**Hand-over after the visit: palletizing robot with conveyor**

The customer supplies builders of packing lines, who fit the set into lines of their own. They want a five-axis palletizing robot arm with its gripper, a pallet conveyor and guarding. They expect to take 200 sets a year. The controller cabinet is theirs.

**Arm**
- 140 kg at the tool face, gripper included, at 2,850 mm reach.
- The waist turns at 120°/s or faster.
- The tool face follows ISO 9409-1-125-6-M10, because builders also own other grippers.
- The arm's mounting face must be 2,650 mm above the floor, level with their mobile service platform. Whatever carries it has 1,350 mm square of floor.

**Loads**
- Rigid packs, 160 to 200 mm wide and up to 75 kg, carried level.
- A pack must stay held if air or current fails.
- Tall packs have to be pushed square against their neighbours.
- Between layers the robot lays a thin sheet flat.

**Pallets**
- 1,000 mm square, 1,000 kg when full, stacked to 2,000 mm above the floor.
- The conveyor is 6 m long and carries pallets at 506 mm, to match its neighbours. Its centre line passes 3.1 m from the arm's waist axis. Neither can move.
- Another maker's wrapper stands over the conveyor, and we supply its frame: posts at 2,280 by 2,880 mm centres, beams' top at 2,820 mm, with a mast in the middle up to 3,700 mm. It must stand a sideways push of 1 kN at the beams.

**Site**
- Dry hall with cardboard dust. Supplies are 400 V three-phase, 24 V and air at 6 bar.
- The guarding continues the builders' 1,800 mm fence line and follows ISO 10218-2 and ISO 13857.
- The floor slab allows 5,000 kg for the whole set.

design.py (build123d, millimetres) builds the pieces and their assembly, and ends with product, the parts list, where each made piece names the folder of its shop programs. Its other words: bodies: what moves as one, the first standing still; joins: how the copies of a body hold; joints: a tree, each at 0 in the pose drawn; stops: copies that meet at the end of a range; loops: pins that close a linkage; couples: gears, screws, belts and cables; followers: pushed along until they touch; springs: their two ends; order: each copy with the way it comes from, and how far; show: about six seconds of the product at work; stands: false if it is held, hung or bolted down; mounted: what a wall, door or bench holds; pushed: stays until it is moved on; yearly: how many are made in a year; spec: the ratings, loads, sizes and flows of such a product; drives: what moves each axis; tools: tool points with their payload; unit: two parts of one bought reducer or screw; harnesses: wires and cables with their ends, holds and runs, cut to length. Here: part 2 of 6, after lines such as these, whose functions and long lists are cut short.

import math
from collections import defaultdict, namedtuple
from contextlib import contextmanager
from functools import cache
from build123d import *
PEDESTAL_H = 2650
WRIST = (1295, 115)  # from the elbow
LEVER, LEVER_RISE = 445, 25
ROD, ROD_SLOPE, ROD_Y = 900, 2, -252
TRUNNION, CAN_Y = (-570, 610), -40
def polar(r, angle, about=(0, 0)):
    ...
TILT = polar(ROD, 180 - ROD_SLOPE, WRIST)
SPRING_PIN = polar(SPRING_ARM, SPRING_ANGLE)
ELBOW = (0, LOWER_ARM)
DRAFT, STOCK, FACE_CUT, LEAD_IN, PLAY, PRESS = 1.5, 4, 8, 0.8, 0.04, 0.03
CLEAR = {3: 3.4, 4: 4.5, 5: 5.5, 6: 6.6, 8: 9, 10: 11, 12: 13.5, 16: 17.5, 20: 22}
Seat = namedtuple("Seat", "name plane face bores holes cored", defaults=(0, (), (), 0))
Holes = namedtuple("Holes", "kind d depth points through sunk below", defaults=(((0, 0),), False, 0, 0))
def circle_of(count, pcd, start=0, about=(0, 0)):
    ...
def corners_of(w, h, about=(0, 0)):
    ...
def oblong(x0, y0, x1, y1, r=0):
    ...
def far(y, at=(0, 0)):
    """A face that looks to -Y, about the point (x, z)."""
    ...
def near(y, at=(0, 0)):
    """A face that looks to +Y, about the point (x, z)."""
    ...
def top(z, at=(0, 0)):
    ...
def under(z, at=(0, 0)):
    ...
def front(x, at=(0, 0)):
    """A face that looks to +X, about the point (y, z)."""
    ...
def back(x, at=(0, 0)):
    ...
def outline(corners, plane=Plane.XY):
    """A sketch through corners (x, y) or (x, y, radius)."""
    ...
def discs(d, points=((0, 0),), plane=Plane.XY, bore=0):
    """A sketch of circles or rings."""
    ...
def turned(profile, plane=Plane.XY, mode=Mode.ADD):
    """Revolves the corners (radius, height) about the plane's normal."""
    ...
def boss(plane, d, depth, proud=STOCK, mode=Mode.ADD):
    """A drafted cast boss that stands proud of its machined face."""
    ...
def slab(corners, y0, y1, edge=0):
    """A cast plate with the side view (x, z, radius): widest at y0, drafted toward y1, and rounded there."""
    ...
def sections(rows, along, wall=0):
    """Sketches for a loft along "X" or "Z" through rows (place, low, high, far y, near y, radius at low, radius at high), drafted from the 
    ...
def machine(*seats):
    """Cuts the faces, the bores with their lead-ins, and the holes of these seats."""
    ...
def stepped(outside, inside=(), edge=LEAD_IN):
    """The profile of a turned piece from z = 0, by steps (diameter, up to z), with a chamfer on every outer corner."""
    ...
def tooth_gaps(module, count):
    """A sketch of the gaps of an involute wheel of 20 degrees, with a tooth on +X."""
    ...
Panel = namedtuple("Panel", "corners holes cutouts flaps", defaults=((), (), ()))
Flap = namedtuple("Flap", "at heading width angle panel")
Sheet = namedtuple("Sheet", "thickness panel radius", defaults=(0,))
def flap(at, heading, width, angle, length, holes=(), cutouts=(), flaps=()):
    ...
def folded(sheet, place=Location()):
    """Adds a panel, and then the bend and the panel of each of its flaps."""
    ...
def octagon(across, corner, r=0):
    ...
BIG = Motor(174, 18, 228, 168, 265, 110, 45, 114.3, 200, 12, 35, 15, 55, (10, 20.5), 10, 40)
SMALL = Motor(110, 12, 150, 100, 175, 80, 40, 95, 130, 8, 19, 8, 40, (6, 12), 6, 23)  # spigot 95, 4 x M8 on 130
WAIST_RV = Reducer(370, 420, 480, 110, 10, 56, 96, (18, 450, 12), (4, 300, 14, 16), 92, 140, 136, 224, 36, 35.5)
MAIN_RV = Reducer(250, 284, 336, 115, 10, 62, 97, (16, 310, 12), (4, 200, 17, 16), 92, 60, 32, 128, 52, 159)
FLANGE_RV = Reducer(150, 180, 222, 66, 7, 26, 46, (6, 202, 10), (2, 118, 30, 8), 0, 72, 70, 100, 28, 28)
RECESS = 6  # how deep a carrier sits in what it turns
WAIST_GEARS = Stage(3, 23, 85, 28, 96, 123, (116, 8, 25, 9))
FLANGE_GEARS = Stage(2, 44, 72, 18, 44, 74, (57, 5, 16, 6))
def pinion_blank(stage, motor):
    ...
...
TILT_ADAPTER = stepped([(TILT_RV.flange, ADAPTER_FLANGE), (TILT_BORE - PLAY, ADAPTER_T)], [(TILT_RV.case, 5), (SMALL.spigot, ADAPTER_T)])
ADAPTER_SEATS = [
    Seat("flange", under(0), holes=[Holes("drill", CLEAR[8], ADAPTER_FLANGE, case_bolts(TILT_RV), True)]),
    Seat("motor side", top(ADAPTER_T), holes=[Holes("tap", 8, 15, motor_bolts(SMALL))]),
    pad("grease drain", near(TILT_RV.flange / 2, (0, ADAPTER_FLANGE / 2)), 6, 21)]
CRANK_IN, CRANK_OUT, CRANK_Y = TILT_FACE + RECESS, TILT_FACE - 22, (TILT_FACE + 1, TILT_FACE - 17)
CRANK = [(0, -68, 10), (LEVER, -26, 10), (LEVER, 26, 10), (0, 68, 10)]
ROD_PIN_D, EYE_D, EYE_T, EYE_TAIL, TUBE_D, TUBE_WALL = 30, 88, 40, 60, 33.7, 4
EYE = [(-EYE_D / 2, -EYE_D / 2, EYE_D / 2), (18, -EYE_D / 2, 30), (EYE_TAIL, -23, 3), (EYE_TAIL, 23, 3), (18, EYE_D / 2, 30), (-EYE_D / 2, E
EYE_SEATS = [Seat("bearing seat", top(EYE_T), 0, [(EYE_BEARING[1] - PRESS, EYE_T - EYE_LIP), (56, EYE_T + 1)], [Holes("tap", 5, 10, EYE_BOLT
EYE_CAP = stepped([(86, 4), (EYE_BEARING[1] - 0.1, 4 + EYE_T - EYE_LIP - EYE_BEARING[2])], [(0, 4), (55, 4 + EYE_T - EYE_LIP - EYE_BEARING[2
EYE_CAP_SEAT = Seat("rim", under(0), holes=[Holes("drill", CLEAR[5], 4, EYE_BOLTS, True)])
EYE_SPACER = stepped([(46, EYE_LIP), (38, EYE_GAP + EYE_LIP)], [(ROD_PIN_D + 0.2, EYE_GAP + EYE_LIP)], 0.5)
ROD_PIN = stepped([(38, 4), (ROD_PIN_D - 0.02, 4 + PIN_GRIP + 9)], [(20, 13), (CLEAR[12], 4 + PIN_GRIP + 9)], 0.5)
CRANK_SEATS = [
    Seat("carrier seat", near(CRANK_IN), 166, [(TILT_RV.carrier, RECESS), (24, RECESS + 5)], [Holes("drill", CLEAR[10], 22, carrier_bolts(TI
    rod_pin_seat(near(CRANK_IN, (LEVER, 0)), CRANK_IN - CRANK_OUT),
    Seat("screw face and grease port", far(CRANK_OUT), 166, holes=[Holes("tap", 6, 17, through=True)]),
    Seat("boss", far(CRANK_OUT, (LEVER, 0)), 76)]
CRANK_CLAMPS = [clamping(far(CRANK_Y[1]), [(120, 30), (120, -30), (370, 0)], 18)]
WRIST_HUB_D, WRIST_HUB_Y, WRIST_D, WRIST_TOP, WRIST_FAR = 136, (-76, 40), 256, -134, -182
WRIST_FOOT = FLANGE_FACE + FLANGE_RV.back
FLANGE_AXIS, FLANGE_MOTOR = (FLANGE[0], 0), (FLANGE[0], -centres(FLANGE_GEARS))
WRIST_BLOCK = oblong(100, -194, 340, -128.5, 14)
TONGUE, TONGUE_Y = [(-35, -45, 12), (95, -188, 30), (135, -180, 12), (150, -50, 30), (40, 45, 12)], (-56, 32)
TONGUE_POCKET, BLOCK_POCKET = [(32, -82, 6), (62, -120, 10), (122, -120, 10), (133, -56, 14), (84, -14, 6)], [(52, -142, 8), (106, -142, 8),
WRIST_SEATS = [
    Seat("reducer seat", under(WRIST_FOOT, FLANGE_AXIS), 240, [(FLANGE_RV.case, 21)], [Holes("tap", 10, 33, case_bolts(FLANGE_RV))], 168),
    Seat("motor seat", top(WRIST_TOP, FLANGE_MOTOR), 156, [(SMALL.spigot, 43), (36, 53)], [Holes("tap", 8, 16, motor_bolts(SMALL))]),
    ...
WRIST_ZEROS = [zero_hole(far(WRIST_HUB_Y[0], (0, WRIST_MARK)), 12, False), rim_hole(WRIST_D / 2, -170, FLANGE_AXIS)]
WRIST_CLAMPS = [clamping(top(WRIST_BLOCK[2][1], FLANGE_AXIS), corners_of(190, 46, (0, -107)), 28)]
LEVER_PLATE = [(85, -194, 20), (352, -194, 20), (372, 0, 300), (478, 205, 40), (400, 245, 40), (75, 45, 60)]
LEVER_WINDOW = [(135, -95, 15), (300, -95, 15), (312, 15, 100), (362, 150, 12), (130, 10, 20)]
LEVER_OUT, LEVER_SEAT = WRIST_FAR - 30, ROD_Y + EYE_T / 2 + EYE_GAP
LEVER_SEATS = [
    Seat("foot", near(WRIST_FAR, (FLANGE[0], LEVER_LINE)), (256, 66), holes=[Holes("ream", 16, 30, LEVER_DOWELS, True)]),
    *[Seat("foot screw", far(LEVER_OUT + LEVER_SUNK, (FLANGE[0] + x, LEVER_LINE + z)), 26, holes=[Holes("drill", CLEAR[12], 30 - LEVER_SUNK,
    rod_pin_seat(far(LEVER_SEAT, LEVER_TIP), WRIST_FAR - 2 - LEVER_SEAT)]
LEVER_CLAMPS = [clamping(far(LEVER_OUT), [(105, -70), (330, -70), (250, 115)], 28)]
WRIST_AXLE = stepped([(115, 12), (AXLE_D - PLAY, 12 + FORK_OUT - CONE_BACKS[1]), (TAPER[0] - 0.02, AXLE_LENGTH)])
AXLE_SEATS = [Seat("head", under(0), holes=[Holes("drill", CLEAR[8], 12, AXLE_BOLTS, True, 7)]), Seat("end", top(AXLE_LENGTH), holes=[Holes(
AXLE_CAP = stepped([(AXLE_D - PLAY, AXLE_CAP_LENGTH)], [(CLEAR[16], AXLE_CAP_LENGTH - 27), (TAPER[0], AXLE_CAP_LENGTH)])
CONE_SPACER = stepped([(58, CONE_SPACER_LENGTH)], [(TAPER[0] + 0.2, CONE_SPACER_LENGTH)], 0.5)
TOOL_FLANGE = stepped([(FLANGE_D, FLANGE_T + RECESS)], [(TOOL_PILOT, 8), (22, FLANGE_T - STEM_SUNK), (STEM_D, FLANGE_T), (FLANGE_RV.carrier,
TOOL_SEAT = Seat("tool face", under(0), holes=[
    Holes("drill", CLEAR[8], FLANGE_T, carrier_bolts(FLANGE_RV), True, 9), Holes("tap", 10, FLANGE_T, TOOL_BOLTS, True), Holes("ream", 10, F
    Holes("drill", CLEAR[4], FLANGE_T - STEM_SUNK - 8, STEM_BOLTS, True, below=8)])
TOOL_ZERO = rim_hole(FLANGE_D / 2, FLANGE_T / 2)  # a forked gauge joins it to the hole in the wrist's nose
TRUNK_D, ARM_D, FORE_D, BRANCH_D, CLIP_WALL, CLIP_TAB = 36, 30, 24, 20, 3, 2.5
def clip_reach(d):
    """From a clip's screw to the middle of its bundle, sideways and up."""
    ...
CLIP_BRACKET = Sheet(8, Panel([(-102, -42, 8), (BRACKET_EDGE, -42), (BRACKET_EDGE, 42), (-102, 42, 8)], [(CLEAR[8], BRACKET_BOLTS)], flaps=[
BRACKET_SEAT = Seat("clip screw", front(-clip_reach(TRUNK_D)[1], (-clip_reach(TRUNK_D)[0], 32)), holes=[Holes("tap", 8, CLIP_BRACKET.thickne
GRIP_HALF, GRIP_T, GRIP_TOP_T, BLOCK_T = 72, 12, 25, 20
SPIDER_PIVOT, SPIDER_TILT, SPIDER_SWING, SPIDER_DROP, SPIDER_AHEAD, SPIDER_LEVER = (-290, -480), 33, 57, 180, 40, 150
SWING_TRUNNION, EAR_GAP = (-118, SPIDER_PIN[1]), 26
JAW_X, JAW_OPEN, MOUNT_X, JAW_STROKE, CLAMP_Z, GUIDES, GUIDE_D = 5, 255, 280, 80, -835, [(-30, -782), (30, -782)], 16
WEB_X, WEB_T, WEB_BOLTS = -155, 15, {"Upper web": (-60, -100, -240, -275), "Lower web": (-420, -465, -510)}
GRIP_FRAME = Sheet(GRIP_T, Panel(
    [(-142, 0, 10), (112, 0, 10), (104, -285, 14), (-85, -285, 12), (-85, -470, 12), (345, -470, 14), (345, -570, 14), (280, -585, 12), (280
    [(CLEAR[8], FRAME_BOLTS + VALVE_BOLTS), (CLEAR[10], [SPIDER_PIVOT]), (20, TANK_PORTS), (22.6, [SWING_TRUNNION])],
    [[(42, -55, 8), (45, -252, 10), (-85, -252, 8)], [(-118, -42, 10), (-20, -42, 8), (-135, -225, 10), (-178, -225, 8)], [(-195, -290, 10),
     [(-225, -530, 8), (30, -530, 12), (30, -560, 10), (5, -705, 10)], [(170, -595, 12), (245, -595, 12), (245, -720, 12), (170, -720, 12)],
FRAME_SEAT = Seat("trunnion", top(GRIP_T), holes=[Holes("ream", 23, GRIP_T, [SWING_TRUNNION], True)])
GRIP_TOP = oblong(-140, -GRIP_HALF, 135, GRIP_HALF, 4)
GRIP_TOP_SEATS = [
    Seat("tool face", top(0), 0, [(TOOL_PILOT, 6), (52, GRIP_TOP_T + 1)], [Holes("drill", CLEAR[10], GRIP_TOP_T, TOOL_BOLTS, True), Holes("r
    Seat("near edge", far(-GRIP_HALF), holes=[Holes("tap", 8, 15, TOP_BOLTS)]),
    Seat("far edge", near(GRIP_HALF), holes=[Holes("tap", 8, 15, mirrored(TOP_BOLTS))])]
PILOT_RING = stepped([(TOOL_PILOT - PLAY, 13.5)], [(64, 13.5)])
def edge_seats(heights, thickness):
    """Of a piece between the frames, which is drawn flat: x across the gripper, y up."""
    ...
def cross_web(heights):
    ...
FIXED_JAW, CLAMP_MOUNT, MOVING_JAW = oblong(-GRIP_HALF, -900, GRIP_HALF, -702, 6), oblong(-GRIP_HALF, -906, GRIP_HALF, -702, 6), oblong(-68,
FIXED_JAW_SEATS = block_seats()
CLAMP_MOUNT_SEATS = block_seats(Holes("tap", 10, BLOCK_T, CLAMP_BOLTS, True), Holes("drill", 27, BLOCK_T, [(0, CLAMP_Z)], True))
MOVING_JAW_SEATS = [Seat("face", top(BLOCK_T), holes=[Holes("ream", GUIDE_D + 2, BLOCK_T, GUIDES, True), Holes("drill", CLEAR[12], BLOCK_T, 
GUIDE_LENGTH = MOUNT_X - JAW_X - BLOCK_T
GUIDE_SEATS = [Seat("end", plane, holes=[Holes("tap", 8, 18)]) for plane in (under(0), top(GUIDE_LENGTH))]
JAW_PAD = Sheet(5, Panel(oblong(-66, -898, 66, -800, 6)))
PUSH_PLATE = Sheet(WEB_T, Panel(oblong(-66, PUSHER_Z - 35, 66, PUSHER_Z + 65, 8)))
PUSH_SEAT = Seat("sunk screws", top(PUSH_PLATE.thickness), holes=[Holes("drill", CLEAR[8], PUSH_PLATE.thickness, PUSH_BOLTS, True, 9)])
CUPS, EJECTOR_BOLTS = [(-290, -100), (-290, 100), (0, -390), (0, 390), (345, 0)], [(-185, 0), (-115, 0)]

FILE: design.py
SPIDER_HALF = [(372, 24, 20), (110, 50, 150), (32, 150, 150), (24, 416, 22), (-24, 416, 22), (-36, 150, 100), (-110, 70, 60), (-305, 130, 22), (-322, 85, 22), (-225, 25, 14)]
SPIDER = Sheet(GRIP_T, Panel(SPIDER_HALF + [(x, -y, r) for x, y, r in SPIDER_HALF[::-1]]))
SPIDER_SEAT = Seat("cups and ejector", top(GRIP_T), holes=[Holes("tap", 12, GRIP_T, CUPS, True), Holes("tap", 6, GRIP_T, EJECTOR_BOLTS, True)])
EAR_PIN = polar(SPIDER_LEVER, 90 + SPIDER_SWING / 2 + SPIDER_TILT)
SPIDER_EAR = Sheet(GRIP_T, Panel([(-45, -SPIDER_DROP), (150, -SPIDER_DROP), (30, 35, 35), (-140, 118, 26), (-172, 62, 26), (-45, -50, 40)], [(24.6, [(0, 0)]), (19.6, [EAR_PIN])]))
EAR_SEAT = Seat("pivots", top(GRIP_T), holes=[Holes("ream", 25, GRIP_T, through=True), Holes("ream", 20, GRIP_T, [EAR_PIN], True)])
SPIDER_SHAFT_D, SPIDER_SHAFT_SEATS = 20, [Seat("end", plane, holes=[Holes("tap", 10, 20)]) for plane in (under(0), top(2 * GRIP_HALF))]
BUSH_LENGTH = GRIP_HALF - EAR_GAP / 2 - 0.5
SPIDER_BUSH = stepped([(32, BUSH_LENGTH - GRIP_T), (25.04, BUSH_LENGTH)], [(SPIDER_SHAFT_D + 0.1, BUSH_LENGTH)], 0.5)
CLEVIS_PIN, CLEVIS_TAP = stepped([(28, 4), (20 - PLAY, 4.5 + EAR_GAP + 2 * GRIP_T)], edge=0.5), Holes("tap", 6, 14)

# ---------------------------------------------------------------- pedestal
COLUMN, COLUMN_CORNER, COLUMN_T, COLUMN_BEND, FOOT, FOOT_T, TOP_T = 740, 100, 8, 16, 1200, 20, 38
COLUMN_H = PEDESTAL_H - FOOT_T - TOP_T
WINDOW, BOX_AT, BOX = (-105, 2160, 175, 2585), (118, 2285), (280, 420, 140)
BOX_POSTS, GLAND_AT, GLAND, GLAND_BORE = corners_of(210, 390), (-50, 112), (130, 130, 16), 40
BOX_MOUTH, GLAND_BOLTS = [(x, y, 20) for x, y in corners_of(96, 96, GLAND_AT)], corners_of(112, 112, GLAND_AT)
BAR_Z, RIB_OFFSET, RIB_T = 1450, 200, 12


def shell(window=(), side_cutout=()):
    """Half of the column: a face, two corners and two half faces."""
    lost = (COLUMN_BEND + COLUMN_T) * math.tan(math.radians(22.5))
    half, flaps = COLUMN / 2 - COLUMN_CORNER - lost, []
    for way in (1, -1):
        side = flap((0, COLUMN_CORNER * math.sqrt(2) - 2 * lost), 90, COLUMN_H, 45, half, cutouts=[[(z - FOOT_T - COLUMN_H / 2, half - y, r) for y, z, r in cut] for cut in side_cutout if way < 0])
        flaps.append(flap((way * half, FOOT_T + COLUMN_H / 2), 90 - 90 * way, COLUMN_H, 45, side.at[1], flaps=[side]))
    return Sheet(COLUMN_T, Panel(oblong(-half, FOOT_T, half, FOOT_T + COLUMN_H), cutouts=window, flaps=flaps), COLUMN_BEND)


FRONT_SHELL = shell([oblong(-WINDOW[2], WINDOW[1], -WINDOW[0], WINDOW[3], 10)])
REAR_SHELL = shell([oblong(-130, BAR_Z - 200, 130, BAR_Z + 150, 40)], [[(BOX_AT[0] - u, BOX_AT[1] + v, r) for u, v, r in BOX_MOUTH]])
EARTH_AT = (-110, -40)
SHELL_SEAT = Seat("box", Plane((-COLUMN / 2, BOX_AT[1], COLUMN / 2 - BOX_AT[0]), (0, 0, 1), (-1, 0, 0)), holes=[Holes("tap", 6, COLUMN_T, [*BOX_POSTS, *GLAND_BOLTS, EARTH_AT], True)])
STRIP_BOLTS = [(0, -320), (0, 320)]
WARNING_STRIP = Sheet(3, Panel([(x, y, 4) for x, y in corners_of(60, 700)], [(CLEAR[6], STRIP_BOLTS)]))
STRIP_SEATS = [Seat("warning strip", plane, holes=[Holes("tap", 6, COLUMN_T, STRIP_BOLTS, True)]) for plane in (under(0, (225, 1160)), Plane((COLUMN / 2, 1720, 185), (0, 0, 1), (1, 0, 0)))]
PEDESTAL_FOOT = Sheet(FOOT_T, Panel(octagon(FOOT, 120, 30), [(28, corners_of(1080, 720) + corners_of(720, 1080)), (500, [(0, 0)])]))
PEDESTAL_TOP = Sheet(TOP_T + 2, Panel(octagon(BASE_ACROSS, BASE_CORNER, 60), [(580, [(0, 0)])]))
TOP_SEAT = Seat("base", top(TOP_T), holes=[Holes("tap", 20, TOP_T, BASE_BOLTS, True), Holes("ream", 16, TOP_T, BASE_DOWELS, True)])
TOP_PADS, TOP_CLAMPS = [Seat("pad for a foot", top(TOP_T, at), 124) for at in BASE_FEET], [clamping(under(0), circle_of(4, 660), PEDESTAL_TOP.thickness)]
PEDESTAL_RIB = Sheet(RIB_T, Panel([(20, 0), (210, 0), (210, 25), (25, 380), (0, 380), (0, 20)]))
BAR, BAR_LENGTH = (10, 50), COLUMN - 2 * COLUMN_T
BAR_SEAT = Seat("clip", front(5, (0, BAR_LENGTH / 2 - clip_reach(TRUNK_D)[0])), holes=[Holes("tap", 8, 10, through=True)])
BOARD, BOARD_T, BOARD_AT, BOARD_POSTS = (90, 150), 1.6, (75, -10), corners_of(80, 140)
CELL_AT = (-12, 55)
CELL_PEGS = [(CELL_AT[0] + 2.75, CELL_AT[1] + 6), (CELL_AT[0] + 49.2, CELL_AT[1] - 6)]  # of a holder for an AA cell
ENCODER_PLUGS, ENCODER_PINS = [(-34, 38 - 21 * k) for k in range(5)], ["SCREEN", "BAT", "GND", "+5V", "SD{}+", "SD{}-"]
CABINET_PINS = [pin.format(k) for k in range(1, 6) for pin in ENCODER_PINS[4:]] + ["+5V", "GND", "SCREEN"]
# Across, out from the wall, and diameter; each motor has a power socket of its own.
SOCKETS = {"waist": (-68, 42, 40), "shoulder": (-68, 104, 40), "elbow": (-6, 42, 40), "tilt": (-14, 104, 25), "flange": (30, 104, 25), "signal": (74, 104, 25), "air": (48, 52, 16)}
LID_GASKET = Sheet(3, Panel([(x, y, 3) for x, y in corners_of(BOX[0] + 14, BOX[1] + 14)], cutouts=[[(x, y, 3) for x, y in corners_of(BOX[0] - 8, BOX[1] - 8)]]))
BOX_BEND, BOX_WALL = 2, BOX[2] - 2.5  # the walls squeeze the gasket by a sixth


def tray_walls(w, h, angle, depth, floor_holes=()):
    """Four flaps that meet at the corners, where they are welded."""
    sides = (((w / 2, 0), 0, h, ()), ((-w / 2, 0), 180, h, ()), ((0, h / 2), 90, w, ()), ((0, -h / 2), 270, w, floor_holes))
    return [Flap(at, heading, width, angle, Panel(oblong(0.1 - BOX_BEND - width / 2, 0, width / 2 + BOX_BEND - 0.1, depth), holes)) for at, heading, width, holes in sides]


JUNCTION_BOX = Sheet(2, Panel(corners_of(*BOX[:2]), [(CLEAR[6], [*BOX_POSTS, *GLAND_BOLTS, EARTH_AT]), (5.4, corners_of(80, 140, BOARD_AT))], [BOX_MOUTH],
                              tray_walls(*BOX[:2], 90, BOX_WALL, [(d + 0.4, [(-x, z - 4)]) for x, z, d in SOCKETS.values()])), BOX_BEND)
BOX_LID = Sheet(2, Panel(corners_of(BOX[0] + 14, BOX[1] + 14), [(CLEAR[6], BOX_POSTS)], flaps=tray_walls(BOX[0] + 14, BOX[1] + 14, -90, 14)), BOX_BEND)

# ---------------------------------------------------------------- roller conveyor, from the middle of its near end
CONVEYOR_AT = Pos(-3065, -3120, 0) * Rot(0, 0, 1)
CONVEYOR_LENGTH, BETWEEN_RAILS, RAIL, RAIL_Z = 6000, 1230, (140, 50, 5), 440
ROLLER_D, ROLLER_PITCH, ROLLER_Z, ROLLER_SHAFT_D = 63.5, 100, 474, 17
ROLLERS = [ROLLER_PITCH * (k + 0.5) for k in range(CONVEYOR_LENGTH // ROLLER_PITCH)]
LEG, LEG_LENGTH, LEG_Z, TIE, TIE_Z = (50, 50, 3, 5), 320, 50, (40, 70, 3, 5), (95, 325)
LEGS = [LEG[1] / 2 + (CONVEYOR_LENGTH - LEG[1]) * k / 4 for k in range(5)]
CHAIN_X, CHAIN_W, CHAIN_H, SPROCKET_D, SPROCKET_T, DRIVE_AT = -595, 15, 11.8, 57, 7, (200, 190)  # 08B-1 on 14 teeth
GUARD_BAR, GUARD_HOLE, GUARD_SCREWS = (90, 4), 8, [300 + 1350 * k for k in range(5)]
RAIL_SEATS = [Seat("rollers", far(0), holes=[Holes("drill", CLEAR[10], RAIL[2], [(ROLLER_Z - RAIL_Z, y) for y in ROLLERS], True)]),
              Seat("chain guard", front(RAIL[0] / 2), holes=[Holes("tap", 5, RAIL[2], [(RAIL[1] - 20, y) for y in GUARD_SCREWS], True)])]
GUARD_BAR_SEAT = Seat("screws", far(-GUARD_BAR[1] / 2), holes=[Holes("drill", GUARD_HOLE, GUARD_BAR[1], [(20 - GUARD_BAR[0] / 2, y) for y in GUARD_SCREWS], True)])
GEARMOTOR_BOLTS, DRIVE_SHAFT = circle_of(4, 95, 45), (25, 56.5, 81)  # diameter, shoulder, end
# A snub idler wraps the chain 140 degrees round its driver; the return run lies in a trough
SNUB_AT, IDLER_OUT, TROUGH_ANGLE, TROUGH_Y = (305, 390), 10, (40, 40, 4), (355, CONVEYOR_LENGTH - 5)
RETURN_STRIP, GUARD_LINER = (25, 3, TROUGH_Y[1] - TROUGH_Y[0]), (25, 1, CONVEYOR_LENGTH)
TROUGH_Z = SNUB_AT[1] + (SPROCKET_D - CHAIN_H) / 2 - 0.1 - RETURN_STRIP[1] - TROUGH_ANGLE[2]
ROLLER_CHAIN = [(*DRIVE_AT, 1), (*SNUB_AT, -1), (ROLLERS[-1] - 250, SNUB_AT[1] + SPROCKET_D, 1), (ROLLERS[-1], ROLLER_Z, 1), (ROLLERS[0], ROLLER_Z, 1)]
IDLER_PAD = Sheet(10, Panel(oblong(-40, -18, 40, 50, 5)))
IDLER_PAD_SEAT = Seat("idler", top(IDLER_PAD.thickness), holes=[Holes("tap", 12, IDLER_PAD.thickness, through=True)])
# The gearmotor slides down its slots and takes up six pitches; then links are taken out
TAKE_UP, DRIVE_POSTS, GUARD_POST = 40, [(85, 150), (325, 310)], 90
DRIVE_PLATE = Sheet(8, Panel([(0, 90), (TROUGH_Y[0], 90, 8), (TROUGH_Y[0], 375), (0, 375)], cutouts=[
    oblong(x - d / 2, y - d / 2 - TAKE_UP, x + d / 2, y + d / 2 + 5, d / 2) for d, points in ((CLEAR[8], circle_of(4, 95, 45, DRIVE_AT)), (40, [DRIVE_AT])) for x, y in points]))
DRIVE_PLATE_SEAT = Seat("guard posts", top(DRIVE_PLATE.thickness), holes=[Holes("tap", 6, DRIVE_PLATE.thickness, DRIVE_POSTS, True)])
DRIVE_GUARD = Sheet(2, Panel([(55, 100), (349, 100), (349, 404), (339, 404), (339, 438, 6), (65, 438, 10), (65, 368), (55, 368)], [(CLEAR[6], DRIVE_POSTS)], flaps=[
    flap((55, 234), 180, 268, -90, GUARD_POST - 4), flap((202, 100), 270, 294, -90, GUARD_POST - 4),
    Flap((349, 252), 0, 304, -90, Panel([(-152, 0), (152, 0), (152, GUARD_POST - 4), (-116, GUARD_POST - 4), (-116, 36), (-152, 36)]))]), 2)
PHOTO_EYE_BOLTS, PHOTO_EYE_OUT = [(0, -12), (0, 12)], 75
TIE_SEAT = Seat("photo-eye", near(TIE[1] / 2, (0, BETWEEN_RAILS / 2)), holes=[Holes("tap", 5, TIE[2], PHOTO_EYE_BOLTS, True)])
END_GUARD = Sheet(3, Panel(oblong(-BETWEEN_RAILS / 2 - RAIL[1], RAIL_Z - RAIL[0] / 2 - 8, CHAIN_X + 70, RAIL_Z + RAIL[0] / 2 - 6, 6)))

# ---------------------------------------------------------------- deck and lift: two pairs of chains, each drawn from the axis of its first idlers
# The load is stacked on the deck, within the arm's reach. The lift's chains rise between the rollers, take the pallet over, and set it down on them
DECK_X, DECK_Y, DECK_Z, DECK_LENGTH = 705, 2000, 490, 2330
LIFT_X, LIFT_LENGTH, LIFT_STROKE = 575, 1110, 30
DECK_AT, LIFT_AT = CONVEYOR_AT * Pos(DECK_X, DECK_Y, DECK_Z), CONVEYOR_AT * Pos(LIFT_X, DECK_Y, DECK_Z - LIFT_STROKE) * Rot(0, 0, 180)
STRAND_Y, STRAND_T, STRAND_DEPTH, CHAIN_GUIDE, GUIDE_GAP = 405, 10, 120, (20, 20), 40  # the rails' inner faces
DECK_LEGS, LIFT_TIES, DECK_TIE = (70, 1000, 1930), (-150, 150), (50, 25)
HALT_TIE = 1270
LIFT_H, LIFT_BORE, LIFT_BASE_T, LIFT_FEET, PLATEN_BOLTS = 150, 200, 20, corners_of(440, 290), (-140, 140)
BEARER, BEARER_LEGS, BEARER_Y, BEARER_Z = (50, 100, 8), [DECK_Y - 150, DECK_Y + 150], 170, DECK_Z - LIFT_STROKE - STRAND_DEPTH - LIFT_H
BEARER_SEAT = Seat("lift", far(0), holes=[Holes("tap", 10, BEARER[2], [(BEARER_Y + y, BETWEEN_RAILS / 2 + x) for x, y in LIFT_FEET[:2]], True)])
DECK_TIE_SEAT = Seat("lift and photo-eye", near(DECK_TIE[1] / 2, (0, STRAND_Y)), holes=[Holes("drill", CLEAR[12], DECK_TIE[1], [(0, y) for y in PLATEN_BOLTS], True), Holes("tap", 5, 10, PHOTO_EYE_BOLTS)])
STRAND_TAKE_UP, MOTOR_FLANGE, FLANGE_UNIT = 60, (180, 150, 10), (95, 70, 14)  # square, screws, thickness; UCF205
CROSS_SHAFT, KEY = (-540, 454), (8, 7, 40, 4)  # DIN 6885 A: width, height, length, depth in the shaft
SPROCKET_HUB = (42, 25)
SPROCKET_Y = STRAND_Y - IDLER_OUT + SPROCKET_T / 2 - SPROCKET_HUB[1]
KEYS = [y - CROSS_SHAFT[0] for y in (-480, -SPROCKET_Y - SPROCKET_HUB[1] / 2, SPROCKET_Y + SPROCKET_HUB[1] / 2)]


def strand_wheels(length):
    """First idler, take-up idler, driver and last idler."""
    return [(0, 0, 1), (length - 215, -SPROCKET_D, -1), (length - 150, -170, 1), (length, 0, 1)]


def strand_rail(length):
    """Its horn stops a pallet that runs on; the cross shaft comes up into its notch from below."""
    _, (u, v, _), (x, z, _), _ = strand_wheels(length)
    half, r = MOTOR_FLANGE[0] / 2 + 5, CLEAR[12] / 2
    return Sheet(STRAND_T, Panel(
        [(-25, 20, 12), (-25, -STRAND_DEPTH, 8), (x - half - 60, -STRAND_DEPTH, 20), (x - half, z - half, 10), (x - 18, z - half, 3), (x - 18, z + 18, 18), (x + 18, z + 18, 18), (x + 18, z - half, 3), (x + half, z - half, 10),
         (length + 30, -STRAND_DEPTH, 20), (length + 30, 85, 8), (length - 25, 85, 8), (length - 25, 20, 5)], cutouts=[oblong(u - r - 5, v - r, u + r + STRAND_TAKE_UP, v + r, r)]))


def strand_seat(length):
    first, _, driver, last = (wheel[:2] for wheel in strand_wheels(length))
    squares = [(m, corners_of(side, side, driver)) for m, side in ((8, MOTOR_FLANGE[1]), (10, FLANGE_UNIT[1]))]
    return Seat("idlers, gearmotor and bearing", top(STRAND_T), holes=[Holes("tap", m, STRAND_T, points, True) for m, points in [(12, [first, last]), *squares]])


# ---------------------------------------------------------------- fence, light curtain and portal
POST_FOOT = Sheet(10, Panel([(x, y, 8) for x, y in corners_of(160, 160)], [(CLEAR[12], corners_of(126, 126))]))
FENCE_Y, FENCE_POST, FENCE_RAIL, SLIM_POST, POST_H, BAY = -1850, (80, 80, 3, 6), (40, 80, 2, 4), (40, 40, 4, 6), 1800, 1020
FENCE_POSTS, MESH_Z, MESH_PITCH, MESH_WIRE = (-4100, -2185), (230, 1730), 40, 4
ONE_BAY, TWO_BAYS, CORNER_GAP = BAY + FENCE_POST[0], 2 * BAY + FENCE_POST[0] + SLIM_POST[0], 170
FENCE_X = (FENCE_POSTS[0] - ONE_BAY, FENCE_POSTS[1] + 3 * TWO_BAYS)
FENCE_REAR = [FENCE_Y + 2 * (CORNER_GAP + TWO_BAYS + more) for more in (0, ONE_BAY)]
GATE_LEAF, GATE_Z, HINGE_D, HINGE_OUT, HINGES = (10, -60), (MESH_Z[0] - FENCE_RAIL[1], MESH_Z[1] + FENCE_RAIL[1]), 20, 12, (350, 1600)
GATE_PIVOT, GATE_SWING = (GATE_LEAF[0] - HINGE_OUT, -FENCE_POST[1] / 2 - HINGE_OUT), 141.4
LOCK_Z, LOCK_BOLTS, HANDLE_BOLTS = 1100, [(0, -75), (0, 75)], [(0, -35), (0, 35)]
LOCK_SEAT = Seat("lock", far(-FENCE_POST[1] / 2, (26, LOCK_Z - POST_FOOT.thickness)), holes=[Holes("tap", 5, FENCE_POST[2], LOCK_BOLTS, True)])
HANDLE_SEAT = Seat("handle", far(-SLIM_POST[1] / 2, (0, LOCK_Z - GATE_Z[0])), holes=[Holes("tap", 5, SLIM_POST[2], HANDLE_BOLTS, True)])
CURTAIN_Y, CURTAIN_POSTS, CURTAIN, CURTAIN_Z, CURTAIN_BOLTS = (-1950, 2750), (-3930, -2350), 50, (680, 1310), [(0, 750), (0, 1240)]
STATION, STATION_Z, STATION_BOLTS = (160, 110, 70), 1420, [(0, 1390), (0, 1450)]
CURTAIN_SEATS = [Seat(name, plane, holes=[Holes("drill", 12, SLIM_POST[2], points, True), Holes("drill", CLEAR[6], SLIM_POST[2], points, True, below=SLIM_POST[0] - SLIM_POST[2])])
                 for name, plane, points in (("light curtain", back(-SLIM_POST[0] / 2), CURTAIN_BOLTS), ("stop station", far(-SLIM_POST[0] / 2), STATION_BOLTS))]
# The portal is the frame of the wrapper down the line; the wrapper's works are another maker's machine, and are left out
PORTAL_AT, PORTAL, PORTAL_H, PORTAL_TUBE, BRACE, MAST = Pos(-3500, 2580, 0), (2280, 2880), 2820, (120, 120, 4, 8), 420, 880
PORTAL_FOOT = Sheet(10, Panel([(x, y, 8) for x, y in corners_of(220, 220)], [(CLEAR[16], corners_of(174, 174))]))


# ================================================================ castings, as they leave the sand
def base_casting():
    with BuildPart() as base:
        extrude(outline(octagon(BASE_ACROSS, BASE_CORNER, 60), top(BASE_RELIEF)), BASE_T - BASE_RELIEF, taper=DRAFT)
        fillet(base.faces().sort_by(Axis.Z)[-1].edges(), 8)
        turned([(0, BASE_T), (NECK_D / 2 + 10, BASE_T), (NECK_D / 2 + 2, BASE_T + 4, 6), (NECK_D / 2, NECK_H + STOCK), (0, NECK_H + STOCK)])
        turned([(0, ROOM_FLOOR), (GEAR_ROOM / 2, ROOM_FLOOR), (GEAR_ROOM / 2 + 2, NECK_H + STOCK), (0, NECK_H + STOCK)], mode=Mode.SUBTRACT)
        for at in circle_of(4, BIG.pcd, 45, WAIST_MOTOR)[:2]:
            boss(top(ROOM_FLOOR + 9, at), 28, 9, 0)
        for seat in BASE_SEATS[:6]:
            boss(seat.plane, seat.face - 8, BASE_RELIEF)
        extrude(outline(oblong(-136, -39, 136, 39, 8), BASE_SEATS[-1].plane.offset(BASE_T - STOP_Z)), STOP_Z - BASE_T + STOCK, taper=DRAFT)
        for seat in BASE_SEATS[:2]:
            r = seat.cored / 2
            turned([(0, STOCK), (r + 0.3, STOCK), (r, -BASE_RELIEF), (r + 1, -ROOM_FLOOR), (0, -ROOM_FLOOR)], seat.plane, Mode.SUBTRACT)
    return base.part


def dish(plane, d, depth, flare, rim):
    """The round cheek that takes a main reducer, from its inner face outward."""
    floor, ring = DISH_WALL + STOCK, MAIN_RV.flange / 2 + 8
    turned([(0, 0), (d / 2 - flare, 0, 12), (d / 2, 48, 30), (d / 2 - 2, depth, rim / 2), (0, depth)], plane)
    turned([(0, -8), (ring - 6, -8), (ring - 8, 0), (MAIN_RV.case / 2 - 6, 0), (MAIN_RV.case / 2 - 4, floor), (ring + 19, floor, 4), (d / 2 - rim - 4, 60, 14), (d / 2 - rim, depth + 40), (0, depth + 40)], plane, Mode.SUBTRACT)


def turret_casting():
    with BuildPart() as turret:
        loft(sections(HULL, "X"))
        turned([(0, WAIST_FACE - RECESS - STOCK), (FLOOR_D / 2, WAIST_FACE - RECESS - STOCK), (FLOOR_D / 2 + 4, WAIST_FACE), (SKIRT_D / 2 - 40, 196, 40), (SKIRT_D / 2 - 46, 235), (0, 235)])
        for cheek in (NEAR_CHEEK, FAR_CHEEK):
            add(slab(CHEEK, *cheek, 8))
        loft(sections(HULL, "X", HULL_WALL), mode=Mode.SUBTRACT)
        extrude(outline(TROUGH, far(NEAR_CHEEK[0])), NEAR_CHEEK[0] - FAR_CHEEK[0], mode=Mode.SUBTRACT)
        turned([(0, WAIST_FACE), (FLOOR_D / 2 - 10, WAIST_FACE), (FLOOR_D / 2 - 35, FLOOR_TOP, 10), (0, FLOOR_TOP)])
        extrude(discs(TURRET_SEATS[0].cored, plane=under(FLOOR_TOP)), 60, mode=Mode.SUBTRACT)
        dish(TURRET_SEATS[1].plane.offset(-DISH_WALL), DISH_D, DISH_DEPTH, 60, 18)
        for seat in TURRET_SEATS[2:5]:
            boss(seat.plane, seat.face - 10, seat.bores[0][1] - 1)
            extrude(discs(seat.cored + 2, plane=seat.plane.offset(STOCK).reverse()), 52, taper=DRAFT, mode=Mode.SUBTRACT)
        for seat in TURRET_SEATS[5:7]:
            boss(seat.plane, 32, 34, 0)
        boss(TURRET_SEATS[-1].plane, 80, STOP_PIN_SUNK + 25)
        for side in (-1, 1):
            add(slab(BUFFER_RIB, 0, side * BUFFER_RIB_T / 2))
        for seat in BUFFER_SEATS:
            boss(seat.plane, SHOULDER_BUFFER[0], 16, 0)
        for x, y in REST_PADS:
            add(slab([(x - 48, REST_Z - 25, 0), (x + 48, REST_Z - 25, 0), (x + 14, REST_Z, 8), (x - 14, REST_Z, 8)], y - math.copysign(9, y), y + math.copysign(3, y)))
        for window in (CHEEK_WINDOW, PIN_WINDOW, CABLE_WINDOW):
            add(slab(window, 310, NEAR_CHEEK[0] + (20 if window is CABLE_WINDOW else -1)), mode=Mode.SUBTRACT)
        for window in (CHEEK_WINDOW, oblong(-50, 290, 60, 370, 35)):
            add(slab(window, -310, FAR_CHEEK[0] + 1), mode=Mode.SUBTRACT)
    return turret.part


def hub_room(face, end, grow=0):
    """The profile of the hollow in a hub of the lower arm."""
    r = HUB_D / 2 - ARM_WALL - 4 + grow
    return [(0, face + HUB_END - grow), (r, face + HUB_END - grow, 12), (r, end - 16 + grow, 20), (0, end - 16 + grow)]


def bow_room(corners):
    """A hollow in the bow, open to the far side."""
    return slab(corners, BOW_Y[0] - 1, BOW_Y[1] - ARM_WALL, 6)


def ovals(size, points, plane):
    with BuildSketch(plane, mode=Mode.PRIVATE) as sketch:
        with Locations(*points):
            SlotOverall(*size, rotation=90)
    return sketch.sketch

def lower_arm_casting():
    hubs = (((0, 0), SHOULDER_FACE, HUB_NEAR - 2), (ELBOW, ELBOW_FACE, HEAD_NEAR))
    with BuildPart() as bow:
        add(slab(BOW, *BOW_Y, 7))
        add(slab(WEB, *WEB_Y))
        add(bow_room(BOW_POCKET), mode=Mode.SUBTRACT)
    with BuildPart() as arm:
        loft(sections(ARM, "Z"))
        for at, face, end in hubs:
            rough, rim = face - RECESS - STOCK, HUB_FLANGE_D / 2
            turned([(0, face + 14), (70, face + 14, 5), (75, rough), (rim - 1, rough), (rim, face + 11), (HUB_D / 2 - 4, face + 11), (HUB_D / 2, 0), (HUB_D / 2 - 5, end, 18), (0, end)], near(0, at))
        add(bow.part)
        for way in (-1, 1):
            add(slab(LUG, CAN_Y + way * LUG_GAP / 2, CAN_Y + way * (LUG_GAP / 2 + LUG_T), 5))
        loft(sections(ARM, "Z", ARM_WALL), mode=Mode.SUBTRACT)
        for at, face, end in hubs:
            turned(hub_room(face, end), near(0, at), Mode.SUBTRACT)
        for pocket in BOW_HEAD_POCKETS:
            add(bow_room(pocket), mode=Mode.SUBTRACT)
        for at in BOW_HOLES:
            boss(far(BOW_Y[1] - 45, at), BOW_HOLE_D + 16, 40, 0)
        boss(ARM_SEATS[3].plane, 36, 82, 0)
        boss(ARM_SEATS[2].plane, 68, 6)
        boss(ARM_SEATS[4].plane, 130, 32)
        boss(ARM_STOPS[1], 70, 16, 0)
        for seat in ARM_SEATS[5:]:
            boss(seat.plane, 4 * seat.holes[0].d, seat.holes[0].depth + 12, 0)
        extrude(discs(ARM_SEATS[2].cored, plane=near(LUG_SEAT - STOCK, SPRING_PIN)), 120, mode=Mode.SUBTRACT)
        extrude(discs(ARM_SEATS[4].cored, plane=far(HUB_NEAR + STOCK)), 40, taper=DRAFT, mode=Mode.SUBTRACT)
        extrude(discs(BOW_HOLE_D, BOW_HOLES, far(BOW_Y[1])), 90, taper=DRAFT, mode=Mode.SUBTRACT)
        add(slab(WEB_SLOT, WEB_Y[1] + 1, WEB_Y[0] - 1), mode=Mode.SUBTRACT)
        extrude(ovals(FRONT_HOLE, [(0, z) for z in FRONT_HOLES], front(60)), 100, mode=Mode.SUBTRACT)
        extrude(ovals(HUB_HOLE, HUB_HOLES, front(90)), 80, mode=Mode.SUBTRACT)
    return arm.part


def fork_slot():
    return oblong(WRIST[0] - FORK_ROOT, -FORK_IN, WRIST[0] + 150, FORK_IN, 36)


def forearm_casting():
    with BuildPart() as room:
        loft(sections(FORE_CORE, "X", FORE_WALL))
        boss(near(TILT_COLLAR_Y, TILT), TILT_COLLAR_D, 40, 0, Mode.SUBTRACT)
        turned([(0, -150), (HUB_ROOM_D / 2 + 14, -150), (HUB_ROOM_D / 2 + 14, 150), (DRUM_D / 2 + 7, 165), (DRUM_D / 2 + 7, 300), (0, 300)], far(0), Mode.SUBTRACT)
        extrude(outline(oblong(-50, -300, 55, 150)), 300, mode=Mode.SUBTRACT)
        extrude(outline(oblong(WRIST[0] - FORK_ROOT + 20, -150, WRIST[0] + 20, 150)), 300, mode=Mode.SUBTRACT)
    with BuildPart() as forearm:
        loft(sections(FORE, "X"))
        add(slab(GUSSET, *GUSSET_Y, 10))
        ear = FORK_OUT + STOCK
        turned([(0, -ear), (63, -ear), (65, -ear + 7), (FORK_D / 2 - 3, -ear + 7, 6), (FORK_D / 2, 0), (FORK_D / 2 - 3, ear - 7, 6), (65, ear - 7), (63, ear), (0, ear)], far(0, WRIST))
        extrude(outline([(x, y, 14) for x, y in corners_of(*HATCH, HATCH_AT)], top(HATCH_Z - 70)), 70)
        add(room.part, mode=Mode.SUBTRACT)
        extrude(discs(HUB_ROOM_D, plane=near(HUB_ROOM_Y)), 320, mode=Mode.SUBTRACT)
        dish(FORE_SEATS[0].plane.offset(-DISH_WALL), DRUM_D, DRUM_DEPTH, 4, 18)
        boss(FORE_SEATS[1].plane, 208, 40)
        extrude(discs(222, plane=FORE_SEATS[1].plane.offset(STOCK)), 20, mode=Mode.SUBTRACT)
        extrude(discs(FORE_SEATS[1].cored + 3, plane=near(TILT_SEAT - STOCK, TILT)), 50, taper=DRAFT, mode=Mode.SUBTRACT)
        add(slab(GUSSET_POCKET, GUSSET_Y[1] - 1, GUSSET_Y[0] - 14, 5), mode=Mode.SUBTRACT)
        extrude(outline(fork_slot()), 300, mode=Mode.SUBTRACT)
        extrude(outline([(x, y, 20) for x, y in corners_of(*HATCH_OPENING, HATCH_AT)], top(HATCH_Z - 90)), 100, mode=Mode.SUBTRACT)
        for seat in FORE_SEATS[5:7]:
            boss(seat.plane, 32, 28, 0)
        boss(FORE_SEATS[7].plane, 32, INNER_CLIP_Z - 38, 0)
    return forearm.part


def can_casting():
    with BuildPart() as can:
        rear, nose = CAN_REAR - STOCK, CAN_NOSE + STOCK
        turned([(0, rear), (CAN_RIM / 2, rear), (CAN_RIM / 2, rear + 35, 20), (CAN_D / 2, rear + 60, 20), (CAN_D / 2, CAN_FLOOR + 16, 22), (48, CAN_FLOOR + 26, 10), (45, nose), (0, nose)], front(0))
        for seat in CAN_SEATS[2:]:
            boss(seat.plane, 88, abs(seat.plane.origin.Y) - BOSS_FOOT)
        boss(near(BOSS_HOLLOW_Y), BOSS_HOLLOW_D, BOSS_HOLLOW_Y - BOSS_FOOT, 0, Mode.SUBTRACT)
        steps = [(d / 2 - 0.3 * k, CAN_FLOOR - SPIGOT_H * (n + k)) for n, d in enumerate(SPIGOTS) for k in (0, 1)]
        core = CAN_SEATS[1].cored / 2
        turned([(0, rear), (CAN_BORE / 2, rear), (CAN_BORE / 2, CAN_FLOOR, 5), *steps, (core, CAN_NOSE - NOSE_T), (core, nose), (0, nose)], front(0), Mode.SUBTRACT)
    return can.part


def crank_casting():
    with BuildPart() as crank:
        add(slab(CRANK, *CRANK_Y, 6))
        for x, d in ((0, 156), (LEVER, 68)):
            turned([(0, CRANK_OUT - STOCK), (d / 2, CRANK_OUT - STOCK, 5), (d / 2 + 1, CRANK_Y[0]), (d / 2, CRANK_IN + STOCK), (0, CRANK_IN + STOCK)], near(0, (x, 0)))
    return crank.part


def wrist_casting():
    with BuildPart() as wrist:
        turned([(0, WRIST_FOOT - STOCK), (115, WRIST_FOOT - STOCK), (116, WRIST_FOOT + 4), (WRIST_D / 2, WRIST_FOOT + 6, 8), (WRIST_D / 2, WRIST_TOP, 16), (0, WRIST_TOP + 4)], top(0, FLANGE_AXIS))
        add(slab(WRIST_BLOCK, -1, WRIST_FAR - STOCK))
        for y in TONGUE_Y:
            add(slab(TONGUE, 0, y, 8))
        y0, y1 = WRIST_HUB_Y[0] - STOCK, WRIST_HUB_Y[1] + STOCK
        turned([(0, y0), (WRIST_HUB_D / 2 - 2, y0, 5), (WRIST_HUB_D / 2, 0), (WRIST_HUB_D / 2 - 2, y1, 5), (0, y1)], near(0))
        extrude(discs(80, plane=near(y0)), y1 - y0, mode=Mode.SUBTRACT)
        boss(WRIST_SEATS[-1].plane, 32, 22, 0)
        add(slab(TONGUE_POCKET, TONGUE_Y[0] - 1, -1, 4), mode=Mode.SUBTRACT)
        turned([(0, STOCK), (84, STOCK), (84, -48, 5), (18, -48), (18, -70), (0, -70)], WRIST_SEATS[0].plane, Mode.SUBTRACT)
        turned([(0, 10), (42, 10), (42, -38, 5), (0, -38)], WRIST_SEATS[1].plane, Mode.SUBTRACT)
        for at in circle_of(4, SMALL.pcd, 45, FLANGE_MOTOR)[:2]:
            boss(under(WRIST_TOP - 25, at), 14, 12, 0)
        for side in (-1, 1):
            extrude(outline([(side * x, y, r) for x, y, r in BLOCK_POCKET], top(WRIST_FOOT - 1, FLANGE_AXIS)), 42, mode=Mode.SUBTRACT)
    return wrist.part


def wrist_lever_casting():
    with BuildPart() as lever:
        add(slab(LEVER_PLATE, WRIST_FAR - 2, LEVER_OUT, 8))
        add(slab(LEVER_WINDOW, LEVER_OUT - 1, WRIST_FAR), mode=Mode.SUBTRACT)
        add(slab(oblong(98, -190, 342, -134, 12), WRIST_FAR - 2, WRIST_FAR + STOCK))
        boss(LEVER_SEATS[-1].plane, 56, LEVER_OUT - LEVER_SEAT + 6)
    return lever.part


# ================================================================ made pieces of the arm
def keyway(motor):
    return outline(oblong(0, -motor.key[0] / 2, motor.key[1] + 0.3, motor.key[0] / 2))  # DIN 6885


def make_base():
    """Flat foot with the gear room of the waist; the motor hangs under it."""
    with BuildPart() as base:
        add(base_casting())
        machine(*BASE_CLAMPS, *BASE_SEATS, *BASE_ZEROS)
    return base.part


def make_turret():
    """A hull with two cheeks, which carry the shoulder and the balancer."""
    with BuildPart() as turret:
        add(turret_casting())
        machine(*TURRET_CLAMPS, *TURRET_SEATS, *BUFFER_SEATS, *TURRET_ZEROS)
    return turret.part


def make_lower_arm():
    """Box beam between two hubs, with a hollow bow behind it."""
    with BuildPart() as arm:
        add(lower_arm_casting())
        machine(*ARM_CLAMPS, *ARM_SEATS, *ARM_ZEROS)
    return arm.part


def make_forearm():
    """Hollow beam from the elbow drum to the wrist fork; the tilt motor lies inside."""
    with BuildPart() as forearm:
        add(forearm_casting())
        machine(*FORE_CLAMPS, *FORE_SEATS, *FORE_ZEROS)
    return forearm.part


def make_crank():
    """Works the levelling rod."""
    with BuildPart() as crank:
        add(crank_casting())
        machine(*CRANK_CLAMPS, *CRANK_SEATS)
    return crank.part


def make_wrist():
    """Swings in the fork, and houses the gears of the flange."""
    with BuildPart() as wrist:
        add(wrist_casting())
        machine(*WRIST_CLAMPS, *WRIST_SEATS, *WRIST_ZEROS)
    return wrist.part


def make_wrist_lever():
    """Open triangle from the wrist up to the rod."""
    with BuildPart() as lever:
        add(wrist_lever_casting())  # screwed on, so that the spindle reaches the motor seat
        machine(*LEVER_CLAMPS, *LEVER_SEATS)
    return lever.part


def make_motor_plate():
    """Closes a main reducer and centres its motor."""
    with BuildPart() as plate:
        turned([(0, 0), (MAIN_RV.flange / 2, 0), (MAIN_RV.flange / 2, PLATE_T), (0, PLATE_T)])
        machine(*PLATE_SEATS)
    return plate.part


def make_tilt_adapter():
    """Joins tilt motor and reducer, and centres both in the forearm."""
    with BuildPart() as adapter:
        turned(TILT_ADAPTER)
        machine(*ADAPTER_SEATS)
    return adapter.part


def make_waist_pinion():
    """Keyed to the waist motor."""
    with BuildPart() as pinion:
        turned(pinion_blank(WAIST_GEARS, BIG))
        extrude(tooth_gaps(WAIST_GEARS.module, WAIST_GEARS.pinion), 50, dir=(0, 0, 1), mode=Mode.SUBTRACT)
        extrude(keyway(BIG), 50, mode=Mode.SUBTRACT)
    return pinion.part


def make_waist_wheel():
    """Screwed to the input sleeve of the waist reducer."""
    with BuildPart() as wheel:
        turned(wheel_blank(WAIST_GEARS, WAIST_RV))
        extrude(tooth_gaps(WAIST_GEARS.module, WAIST_GEARS.wheel), 50, dir=(0, 0, 1), mode=Mode.SUBTRACT)
        machine(wheel_seat(WAIST_GEARS))
    return wheel.part


def make_flange_pinion():
    """Keyed to the flange motor."""
    with BuildPart() as pinion:
        turned(pinion_blank(FLANGE_GEARS, SMALL))
        extrude(tooth_gaps(FLANGE_GEARS.module, FLANGE_GEARS.pinion), 50, dir=(0, 0, 1), mode=Mode.SUBTRACT)
        extrude(keyway(SMALL), 50, mode=Mode.SUBTRACT)
    return pinion.part


def make_flange_wheel():
    """Screwed to the input sleeve of the flange reducer."""
    with BuildPart() as wheel:
        turned(wheel_blank(FLANGE_GEARS, FLANGE_RV))
        extrude(tooth_gaps(FLANGE_GEARS.module, FLANGE_GEARS.wheel), 50, dir=(0, 0, 1), mode=Mode.SUBTRACT)
        machine(wheel_seat(FLANGE_GEARS))
    return wheel.part


def make_large_shaft_cap():
    """Draws the waist pinion, or the conveyor's sprocket, against its shoulder."""
    with BuildPart() as cap:
        turned(BIG_CAP)
    return cap.part


def make_small_shaft_cap():
    """Draws the flange pinion against its shoulder; another keeps the clevis pin in."""
    with BuildPart() as cap:
        turned(SMALL_CAP)
    return cap.part


def make_cable_pipe():
    """Keeps the harness off the turning sleeve of the waist, and the grease in."""
    with BuildPart() as pipe:
        turned(CABLE_PIPE)
        machine(PIPE_SEAT)
    return pipe.part


def dog_slot(width, z):
    return outline(oblong(-DOG_TRAVEL - width / 2, -width / 2, DOG_TRAVEL + width / 2, width / 2, width / 2), top(z))


def make_stop_block():
    """Screwed to the base, recess down; the ends of its slot stop the dog."""
    with BuildPart() as block:
        extrude(outline(STOP_BLOCK), STOP_BLOCK_T)
        for width, depth in DOG_SLOTS:
            extrude(dog_slot(width, STOP_BLOCK_T - depth), depth, mode=Mode.SUBTRACT)
        machine(STOP_BLOCK_SEAT)
    return block.part


def make_stop_dog():
    """Slides in the stop block, greased, and is kept in by its head."""
    with BuildPart() as dog:
        turned(STOP_DOG)
    return dog.part


def make_stop_pin():
    """Hangs under the turret's tail; it bends in a crash, and is then replaced."""
    with BuildPart() as pin:
        turned(STOP_PIN)
    return pin.part


def make_shoulder_stub():
    """Steadies the hub from the near cheek."""
    with BuildPart() as stub:
        turned(SHOULDER_STUB)
        machine(STUB_SEAT)
    return stub.part


def make_near_trunnion():
    """The balancer swings on it."""
    with BuildPart() as trunnion:
        turned(trunnion_blank(NEAR_SEAT, NEAR_BOSS))
        machine(TRUNNION_SEAT)
    return trunnion.part


def make_far_trunnion():
    """The balancer swings on it."""
    with BuildPart() as trunnion:
        turned(trunnion_blank(FAR_SEAT, FAR_BOSS))
        machine(TRUNNION_SEAT)
    return trunnion.part


def make_balancer_can():
    """Holds the springs, which bear on its floor."""
    with BuildPart() as can:
        add(can_casting())
        machine(*CAN_CLAMPS, *CAN_SEATS)
    return can.part


def make_can_cover():
    """Domed rear end of the balancer. Off the robot the piston rests on its rim; a jacking screw in its middle frees pin and trunnions."""
    with BuildPart() as cover:
        turned(CAN_COVER)
        machine(*CAN_COVER_SEATS)
    return cover.part


def make_guide_tube():
    """Its two bushes guide the rod, and keep the piston clear of the can."""
    with BuildPart() as tube:
        turned(GUIDE_TUBE)
    return tube.part


def make_piston():
    """Squeezes the springs as the rod is drawn out."""
    with BuildPart() as piston:
        turned(PISTON)
    return piston.part


def make_pull_rod():
    """From the piston to the eye on the lower arm."""
    with BuildPart() as rod:
        extrude(discs(PULL_ROD_D), PULL_ROD)
        machine(*PULL_ROD_SEATS)
    return rod.part


def envelope(coil):
    extrude(discs(coil.outside, bore=coil.outside - 2 * coil.wire), coil.front - coil.rear)


def make_outer_spring():
    """Compression spring, wound right-handed."""
    with BuildPart() as spring:
        envelope(OUTER_SPRING)
    return spring.part


def make_inner_spring():
    """Compression spring, wound left-handed."""
    with BuildPart() as spring:
        envelope(INNER_SPRING)
    return spring.part


def make_balancer_pin():
    """Through both lugs and the eye."""
    with BuildPart() as pin:
        turned(SPRING_PIN_BLANK)
        machine(SPRING_PIN_SEAT)
    return pin.part


def make_cable_post():
    """Holds the harness clear of the near cheek."""
    with BuildPart() as post:
        extrude(discs(POST_D), POST_LENGTH)
        machine(*POST_SEATS)
    return post.part


def make_elbow_guard():
    """Covers the harness where it passes behind the elbow."""
    with BuildPart() as guard:
        folded(GUARD)
    return guard.part


def make_hatch_cover():
    """Over the plugs of the tilt motor; the harness enters by its slot."""
    with BuildPart() as cover:
        folded(HATCH_COVER)
    return cover.part


def make_clip_bracket():
    """Holds a clip on the waist axis."""
    with BuildPart() as bracket:
        folded(CLIP_BRACKET)
        machine(BRACKET_SEAT)
    return bracket.part


def make_rod_tube():
    """The levelling rod between its eyes."""
    with BuildPart() as tube:
        extrude(discs(TUBE_D, bore=TUBE_D - 2 * TUBE_WALL), ROD - 2 * EYE_TAIL)
    return tube.part


def make_rod_eye():
    """Welded to the tube; holds a bearing."""
    with BuildPart() as eye:
        extrude(outline(EYE), EYE_T)
        machine(*EYE_SEATS)
    return eye.part


def make_eye_cap():
    """Clamps the outer ring in an eye."""
    with BuildPart() as cap:
        turned(EYE_CAP)
        machine(EYE_CAP_SEAT)
    return cap.part


def make_eye_spacer():
    """Between the inner ring and the crank or lever."""
    with BuildPart() as spacer:
        turned(EYE_SPACER)
    return spacer.part


def make_rod_pin():
    """Hollow pin; a screw through it clamps the inner ring."""
    with BuildPart() as pin:
        turned(ROD_PIN)
    return pin.part


def make_wrist_axle():
    with BuildPart() as axle:
        turned(WRIST_AXLE)
        machine(*AXLE_SEATS)
    return axle.part


def make_axle_cap():
    """Slides in the far ear and preloads the two cones."""
    with BuildPart() as cap:
        turned(AXLE_CAP)
    return cap.part


def make_cone_spacer():
    """Faced to suit at assembly, so that it sets the preload of the wrist bearings."""
    with BuildPart() as spacer:
        turned(CONE_SPACER)
    return spacer.part


def make_tool_flange():
    """The face for the gripper."""
    with BuildPart() as flange:
        turned(TOOL_FLANGE)
        machine(TOOL_SEAT, TOOL_ZERO)
    return flange.part


# ================================================================ made pieces of gripper and pedestal
def make_gripper_plate():
    """Screwed to the tool flange; both frames hang on its edges."""
    with BuildPart() as plate:
        extrude(outline(GRIP_TOP, top(-GRIP_TOP_T)), GRIP_TOP_T)
        machine(*GRIP_TOP_SEATS)
    return plate.part


def make_pilot_ring():
    """Centres the gripper on the flange."""
    with BuildPart() as ring:
        turned(PILOT_RING)
    return ring.part


def make_gripper_frame():
    """Open side of the gripper."""
    with BuildPart() as frame:
        folded(GRIP_FRAME)
        machine(FRAME_SEAT)
    return frame.part


def make_upper_web():
    """Braces the frames against each other above the swing cylinder."""
    with BuildPart() as web:
        folded(cross_web(WEB_BOLTS["Upper web"]))
        machine(*edge_seats(WEB_BOLTS["Upper web"], WEB_T))
    return web.part


def make_lower_web():
    """Braces the frames against each other under the swing cylinder."""
    with BuildPart() as web:
        folded(cross_web(WEB_BOLTS["Lower web"]))
        machine(*edge_seats(WEB_BOLTS["Lower web"], WEB_T))
    return web.part


def make_fixed_jaw():
    """Between the frames; holds one end of the guide rods."""
    with BuildPart() as jaw:
        extrude(outline(FIXED_JAW), BLOCK_T)
        machine(*FIXED_JAW_SEATS)
    return jaw.part

def make_clamp_mount():
    """Between the frames; carries the clamp cylinder."""
    with BuildPart() as mount:
        extrude(outline(CLAMP_MOUNT), BLOCK_T)
        machine(*CLAMP_MOUNT_SEATS)
    return mount.part


def make_moving_jaw():
    """Slides on the guide rods."""
    with BuildPart() as jaw:
        extrude(outline(MOVING_JAW), BLOCK_T)
        machine(*MOVING_JAW_SEATS)
    return jaw.part


def make_jaw_pad():
    """Rubber face of a jaw."""
    with BuildPart() as piece:
        folded(JAW_PAD)
    return piece.part


def make_guide_rod():
    """From the fixed jaw to the mount."""
    with BuildPart() as rod:
        extrude(discs(GUIDE_D), GUIDE_LENGTH)
        machine(*GUIDE_SEATS)
    return rod.part


def make_push_plate():
    """Nudges a tall load home from the side."""
    with BuildPart() as plate:
        folded(PUSH_PLATE)
        machine(PUSH_SEAT)
    return plate.part


def make_spider():
    """Carries five suction cups. Upright, it takes a load by its side, 2 kg for each cup that seals; stowed, with the wrist tilted, it lays sheets flat."""
    with BuildPart() as spider:
        folded(SPIDER)
        machine(SPIDER_SEAT)
    return spider.part


def make_spider_ear():
    """Welded on the spider: its hinge and its lever."""
    with BuildPart() as ear:
        folded(SPIDER_EAR)
        machine(EAR_SEAT)
    return ear.part


def make_spider_shaft():
    """Screwed between the frames."""
    with BuildPart() as shaft:
        extrude(discs(SPIDER_SHAFT_D), 2 * GRIP_HALF)
        machine(*SPIDER_SHAFT_SEATS)
    return shaft.part


def make_spider_bush():
    """Pressed into an ear; keeps the spider in the middle."""
    with BuildPart() as bush:
        turned(SPIDER_BUSH)
    return bush.part


def make_clevis_pin():
    """Through both ears and the eye of the swing cylinder."""
    with BuildPart() as pin:
        turned(CLEVIS_PIN)
        machine(Seat("end", top(CLEVIS_PIN[-2][1]), holes=[CLEVIS_TAP]))
    return pin.part


def make_pedestal_foot():
    """Anchored to the floor."""
    with BuildPart() as foot:
        folded(PEDESTAL_FOOT)
    return foot.part


def make_front_shell():
    """Half of the column, with the window to the waist motor."""
    with BuildPart() as shell:
        folded(FRONT_SHELL)
        machine(*STRIP_SEATS)
    return shell.part


def make_rear_shell():
    """Half of the column; carries the junction box."""
    with BuildPart() as shell:
        folded(REAR_SHELL)
        machine(SHELL_SEAT)
    return shell.part


def make_pedestal_top():
    """Faced after welding; two dowels locate the base on it."""
    with BuildPart() as piece:
        folded(PEDESTAL_TOP)
        machine(TOP_SEAT, *TOP_PADS, *TOP_CLAMPS)
    return piece.part


def make_pedestal_rib():
    """From the foot to the column."""
    with BuildPart() as rib:
        folded(PEDESTAL_RIB)
    return rib.part


def make_clip_bar():
    """Holds the lower end of the length of harness that twists."""
    with BuildPart() as bar:
        extrude(outline(corners_of(*BAR)), BAR_LENGTH)
        machine(BAR_SEAT)
    return bar.part


def make_junction_box():
    """Where the cables of the cabinet plug in."""
    with BuildPart() as box:
        folded(JUNCTION_BOX)
    return box.part


def make_box_lid():
    """Screwed to four steel posts, which earth it through bare spots."""
    with BuildPart() as lid:
        folded(BOX_LID)
    return lid.part


def make_lid_gasket():
    """Glued into the lid; the box's rim presses into it."""
    with BuildPart() as gasket:
        folded(LID_GASKET)
    return gasket.part


def make_warning_strip():
    """Marks the corner of the column toward the deck."""
    with BuildPart() as strip:
        folded(WARNING_STRIP)
    return strip.part


def make_encoder_board():
    """Gathers the encoder cables and keeps their counts alive."""
    with BuildPart() as board:
        folded(Sheet(BOARD_T, Panel(corners_of(*BOARD), [(3.2, BOARD_POSTS), (2.6, CELL_PEGS)])))
    return board.part


# ================================================================ made pieces of conveyor and guarding
def hollow(section, length, both=False):
    """Extrudes a hollow section (width, height, wall, radius)."""
    w, h, wall, r = section
    with BuildSketch(mode=Mode.PRIVATE) as sketch:
        RectangleRounded(w, h, r)
        RectangleRounded(w - 2 * wall, h - 2 * wall, r - wall, mode=Mode.SUBTRACT)
    extrude(sketch.sketch, length, both=both)


def angle_bar(section, length):
    w, h, wall = section
    extrude(outline([(0, 0), (w, 0), (w, wall), (wall, wall), (wall, h), (0, h)]), length)


def make_conveyor_rail():
    """Channel that carries the rollers."""
    w, h, wall = RAIL[0] / 2, RAIL[1], RAIL[2]
    with BuildPart() as rail:
        extrude(outline([(-w, 0), (w, 0), (w, h), (w - wall, h), (w - wall, wall), (wall - w, wall), (wall - w, h), (-w, h)]), CONVEYOR_LENGTH)
        machine(*RAIL_SEATS)
    return rail.part


def make_chain_guard():
    """Covers the sprockets and keeps the chain down on them."""
    with BuildPart() as guard:
        extrude(outline(corners_of(*GUARD_BAR)), CONVEYOR_LENGTH)
        machine(GUARD_BAR_SEAT)
    return guard.part


def make_drive_plate():
    """Carries the gearmotor."""
    with BuildPart() as plate:
        folded(DRIVE_PLATE)
        machine(DRIVE_PLATE_SEAT)
    return plate.part


def make_drive_guard():
    """With the drive plate and the rail, it shuts the driving sprocket in on all sides."""
    with BuildPart() as guard:
        folded(DRIVE_GUARD)
    return guard.part


def make_end_guard():
    """Closes the end of the rail where the chain runs onto a sprocket."""
    with BuildPart() as guard:
        folded(END_GUARD)
    return guard.part


def make_return_trough():
    """Carries and covers the return run of the rollers' chain."""
    with BuildPart() as trough:
        angle_bar(TROUGH_ANGLE, RETURN_STRIP[2])
    return trough.part
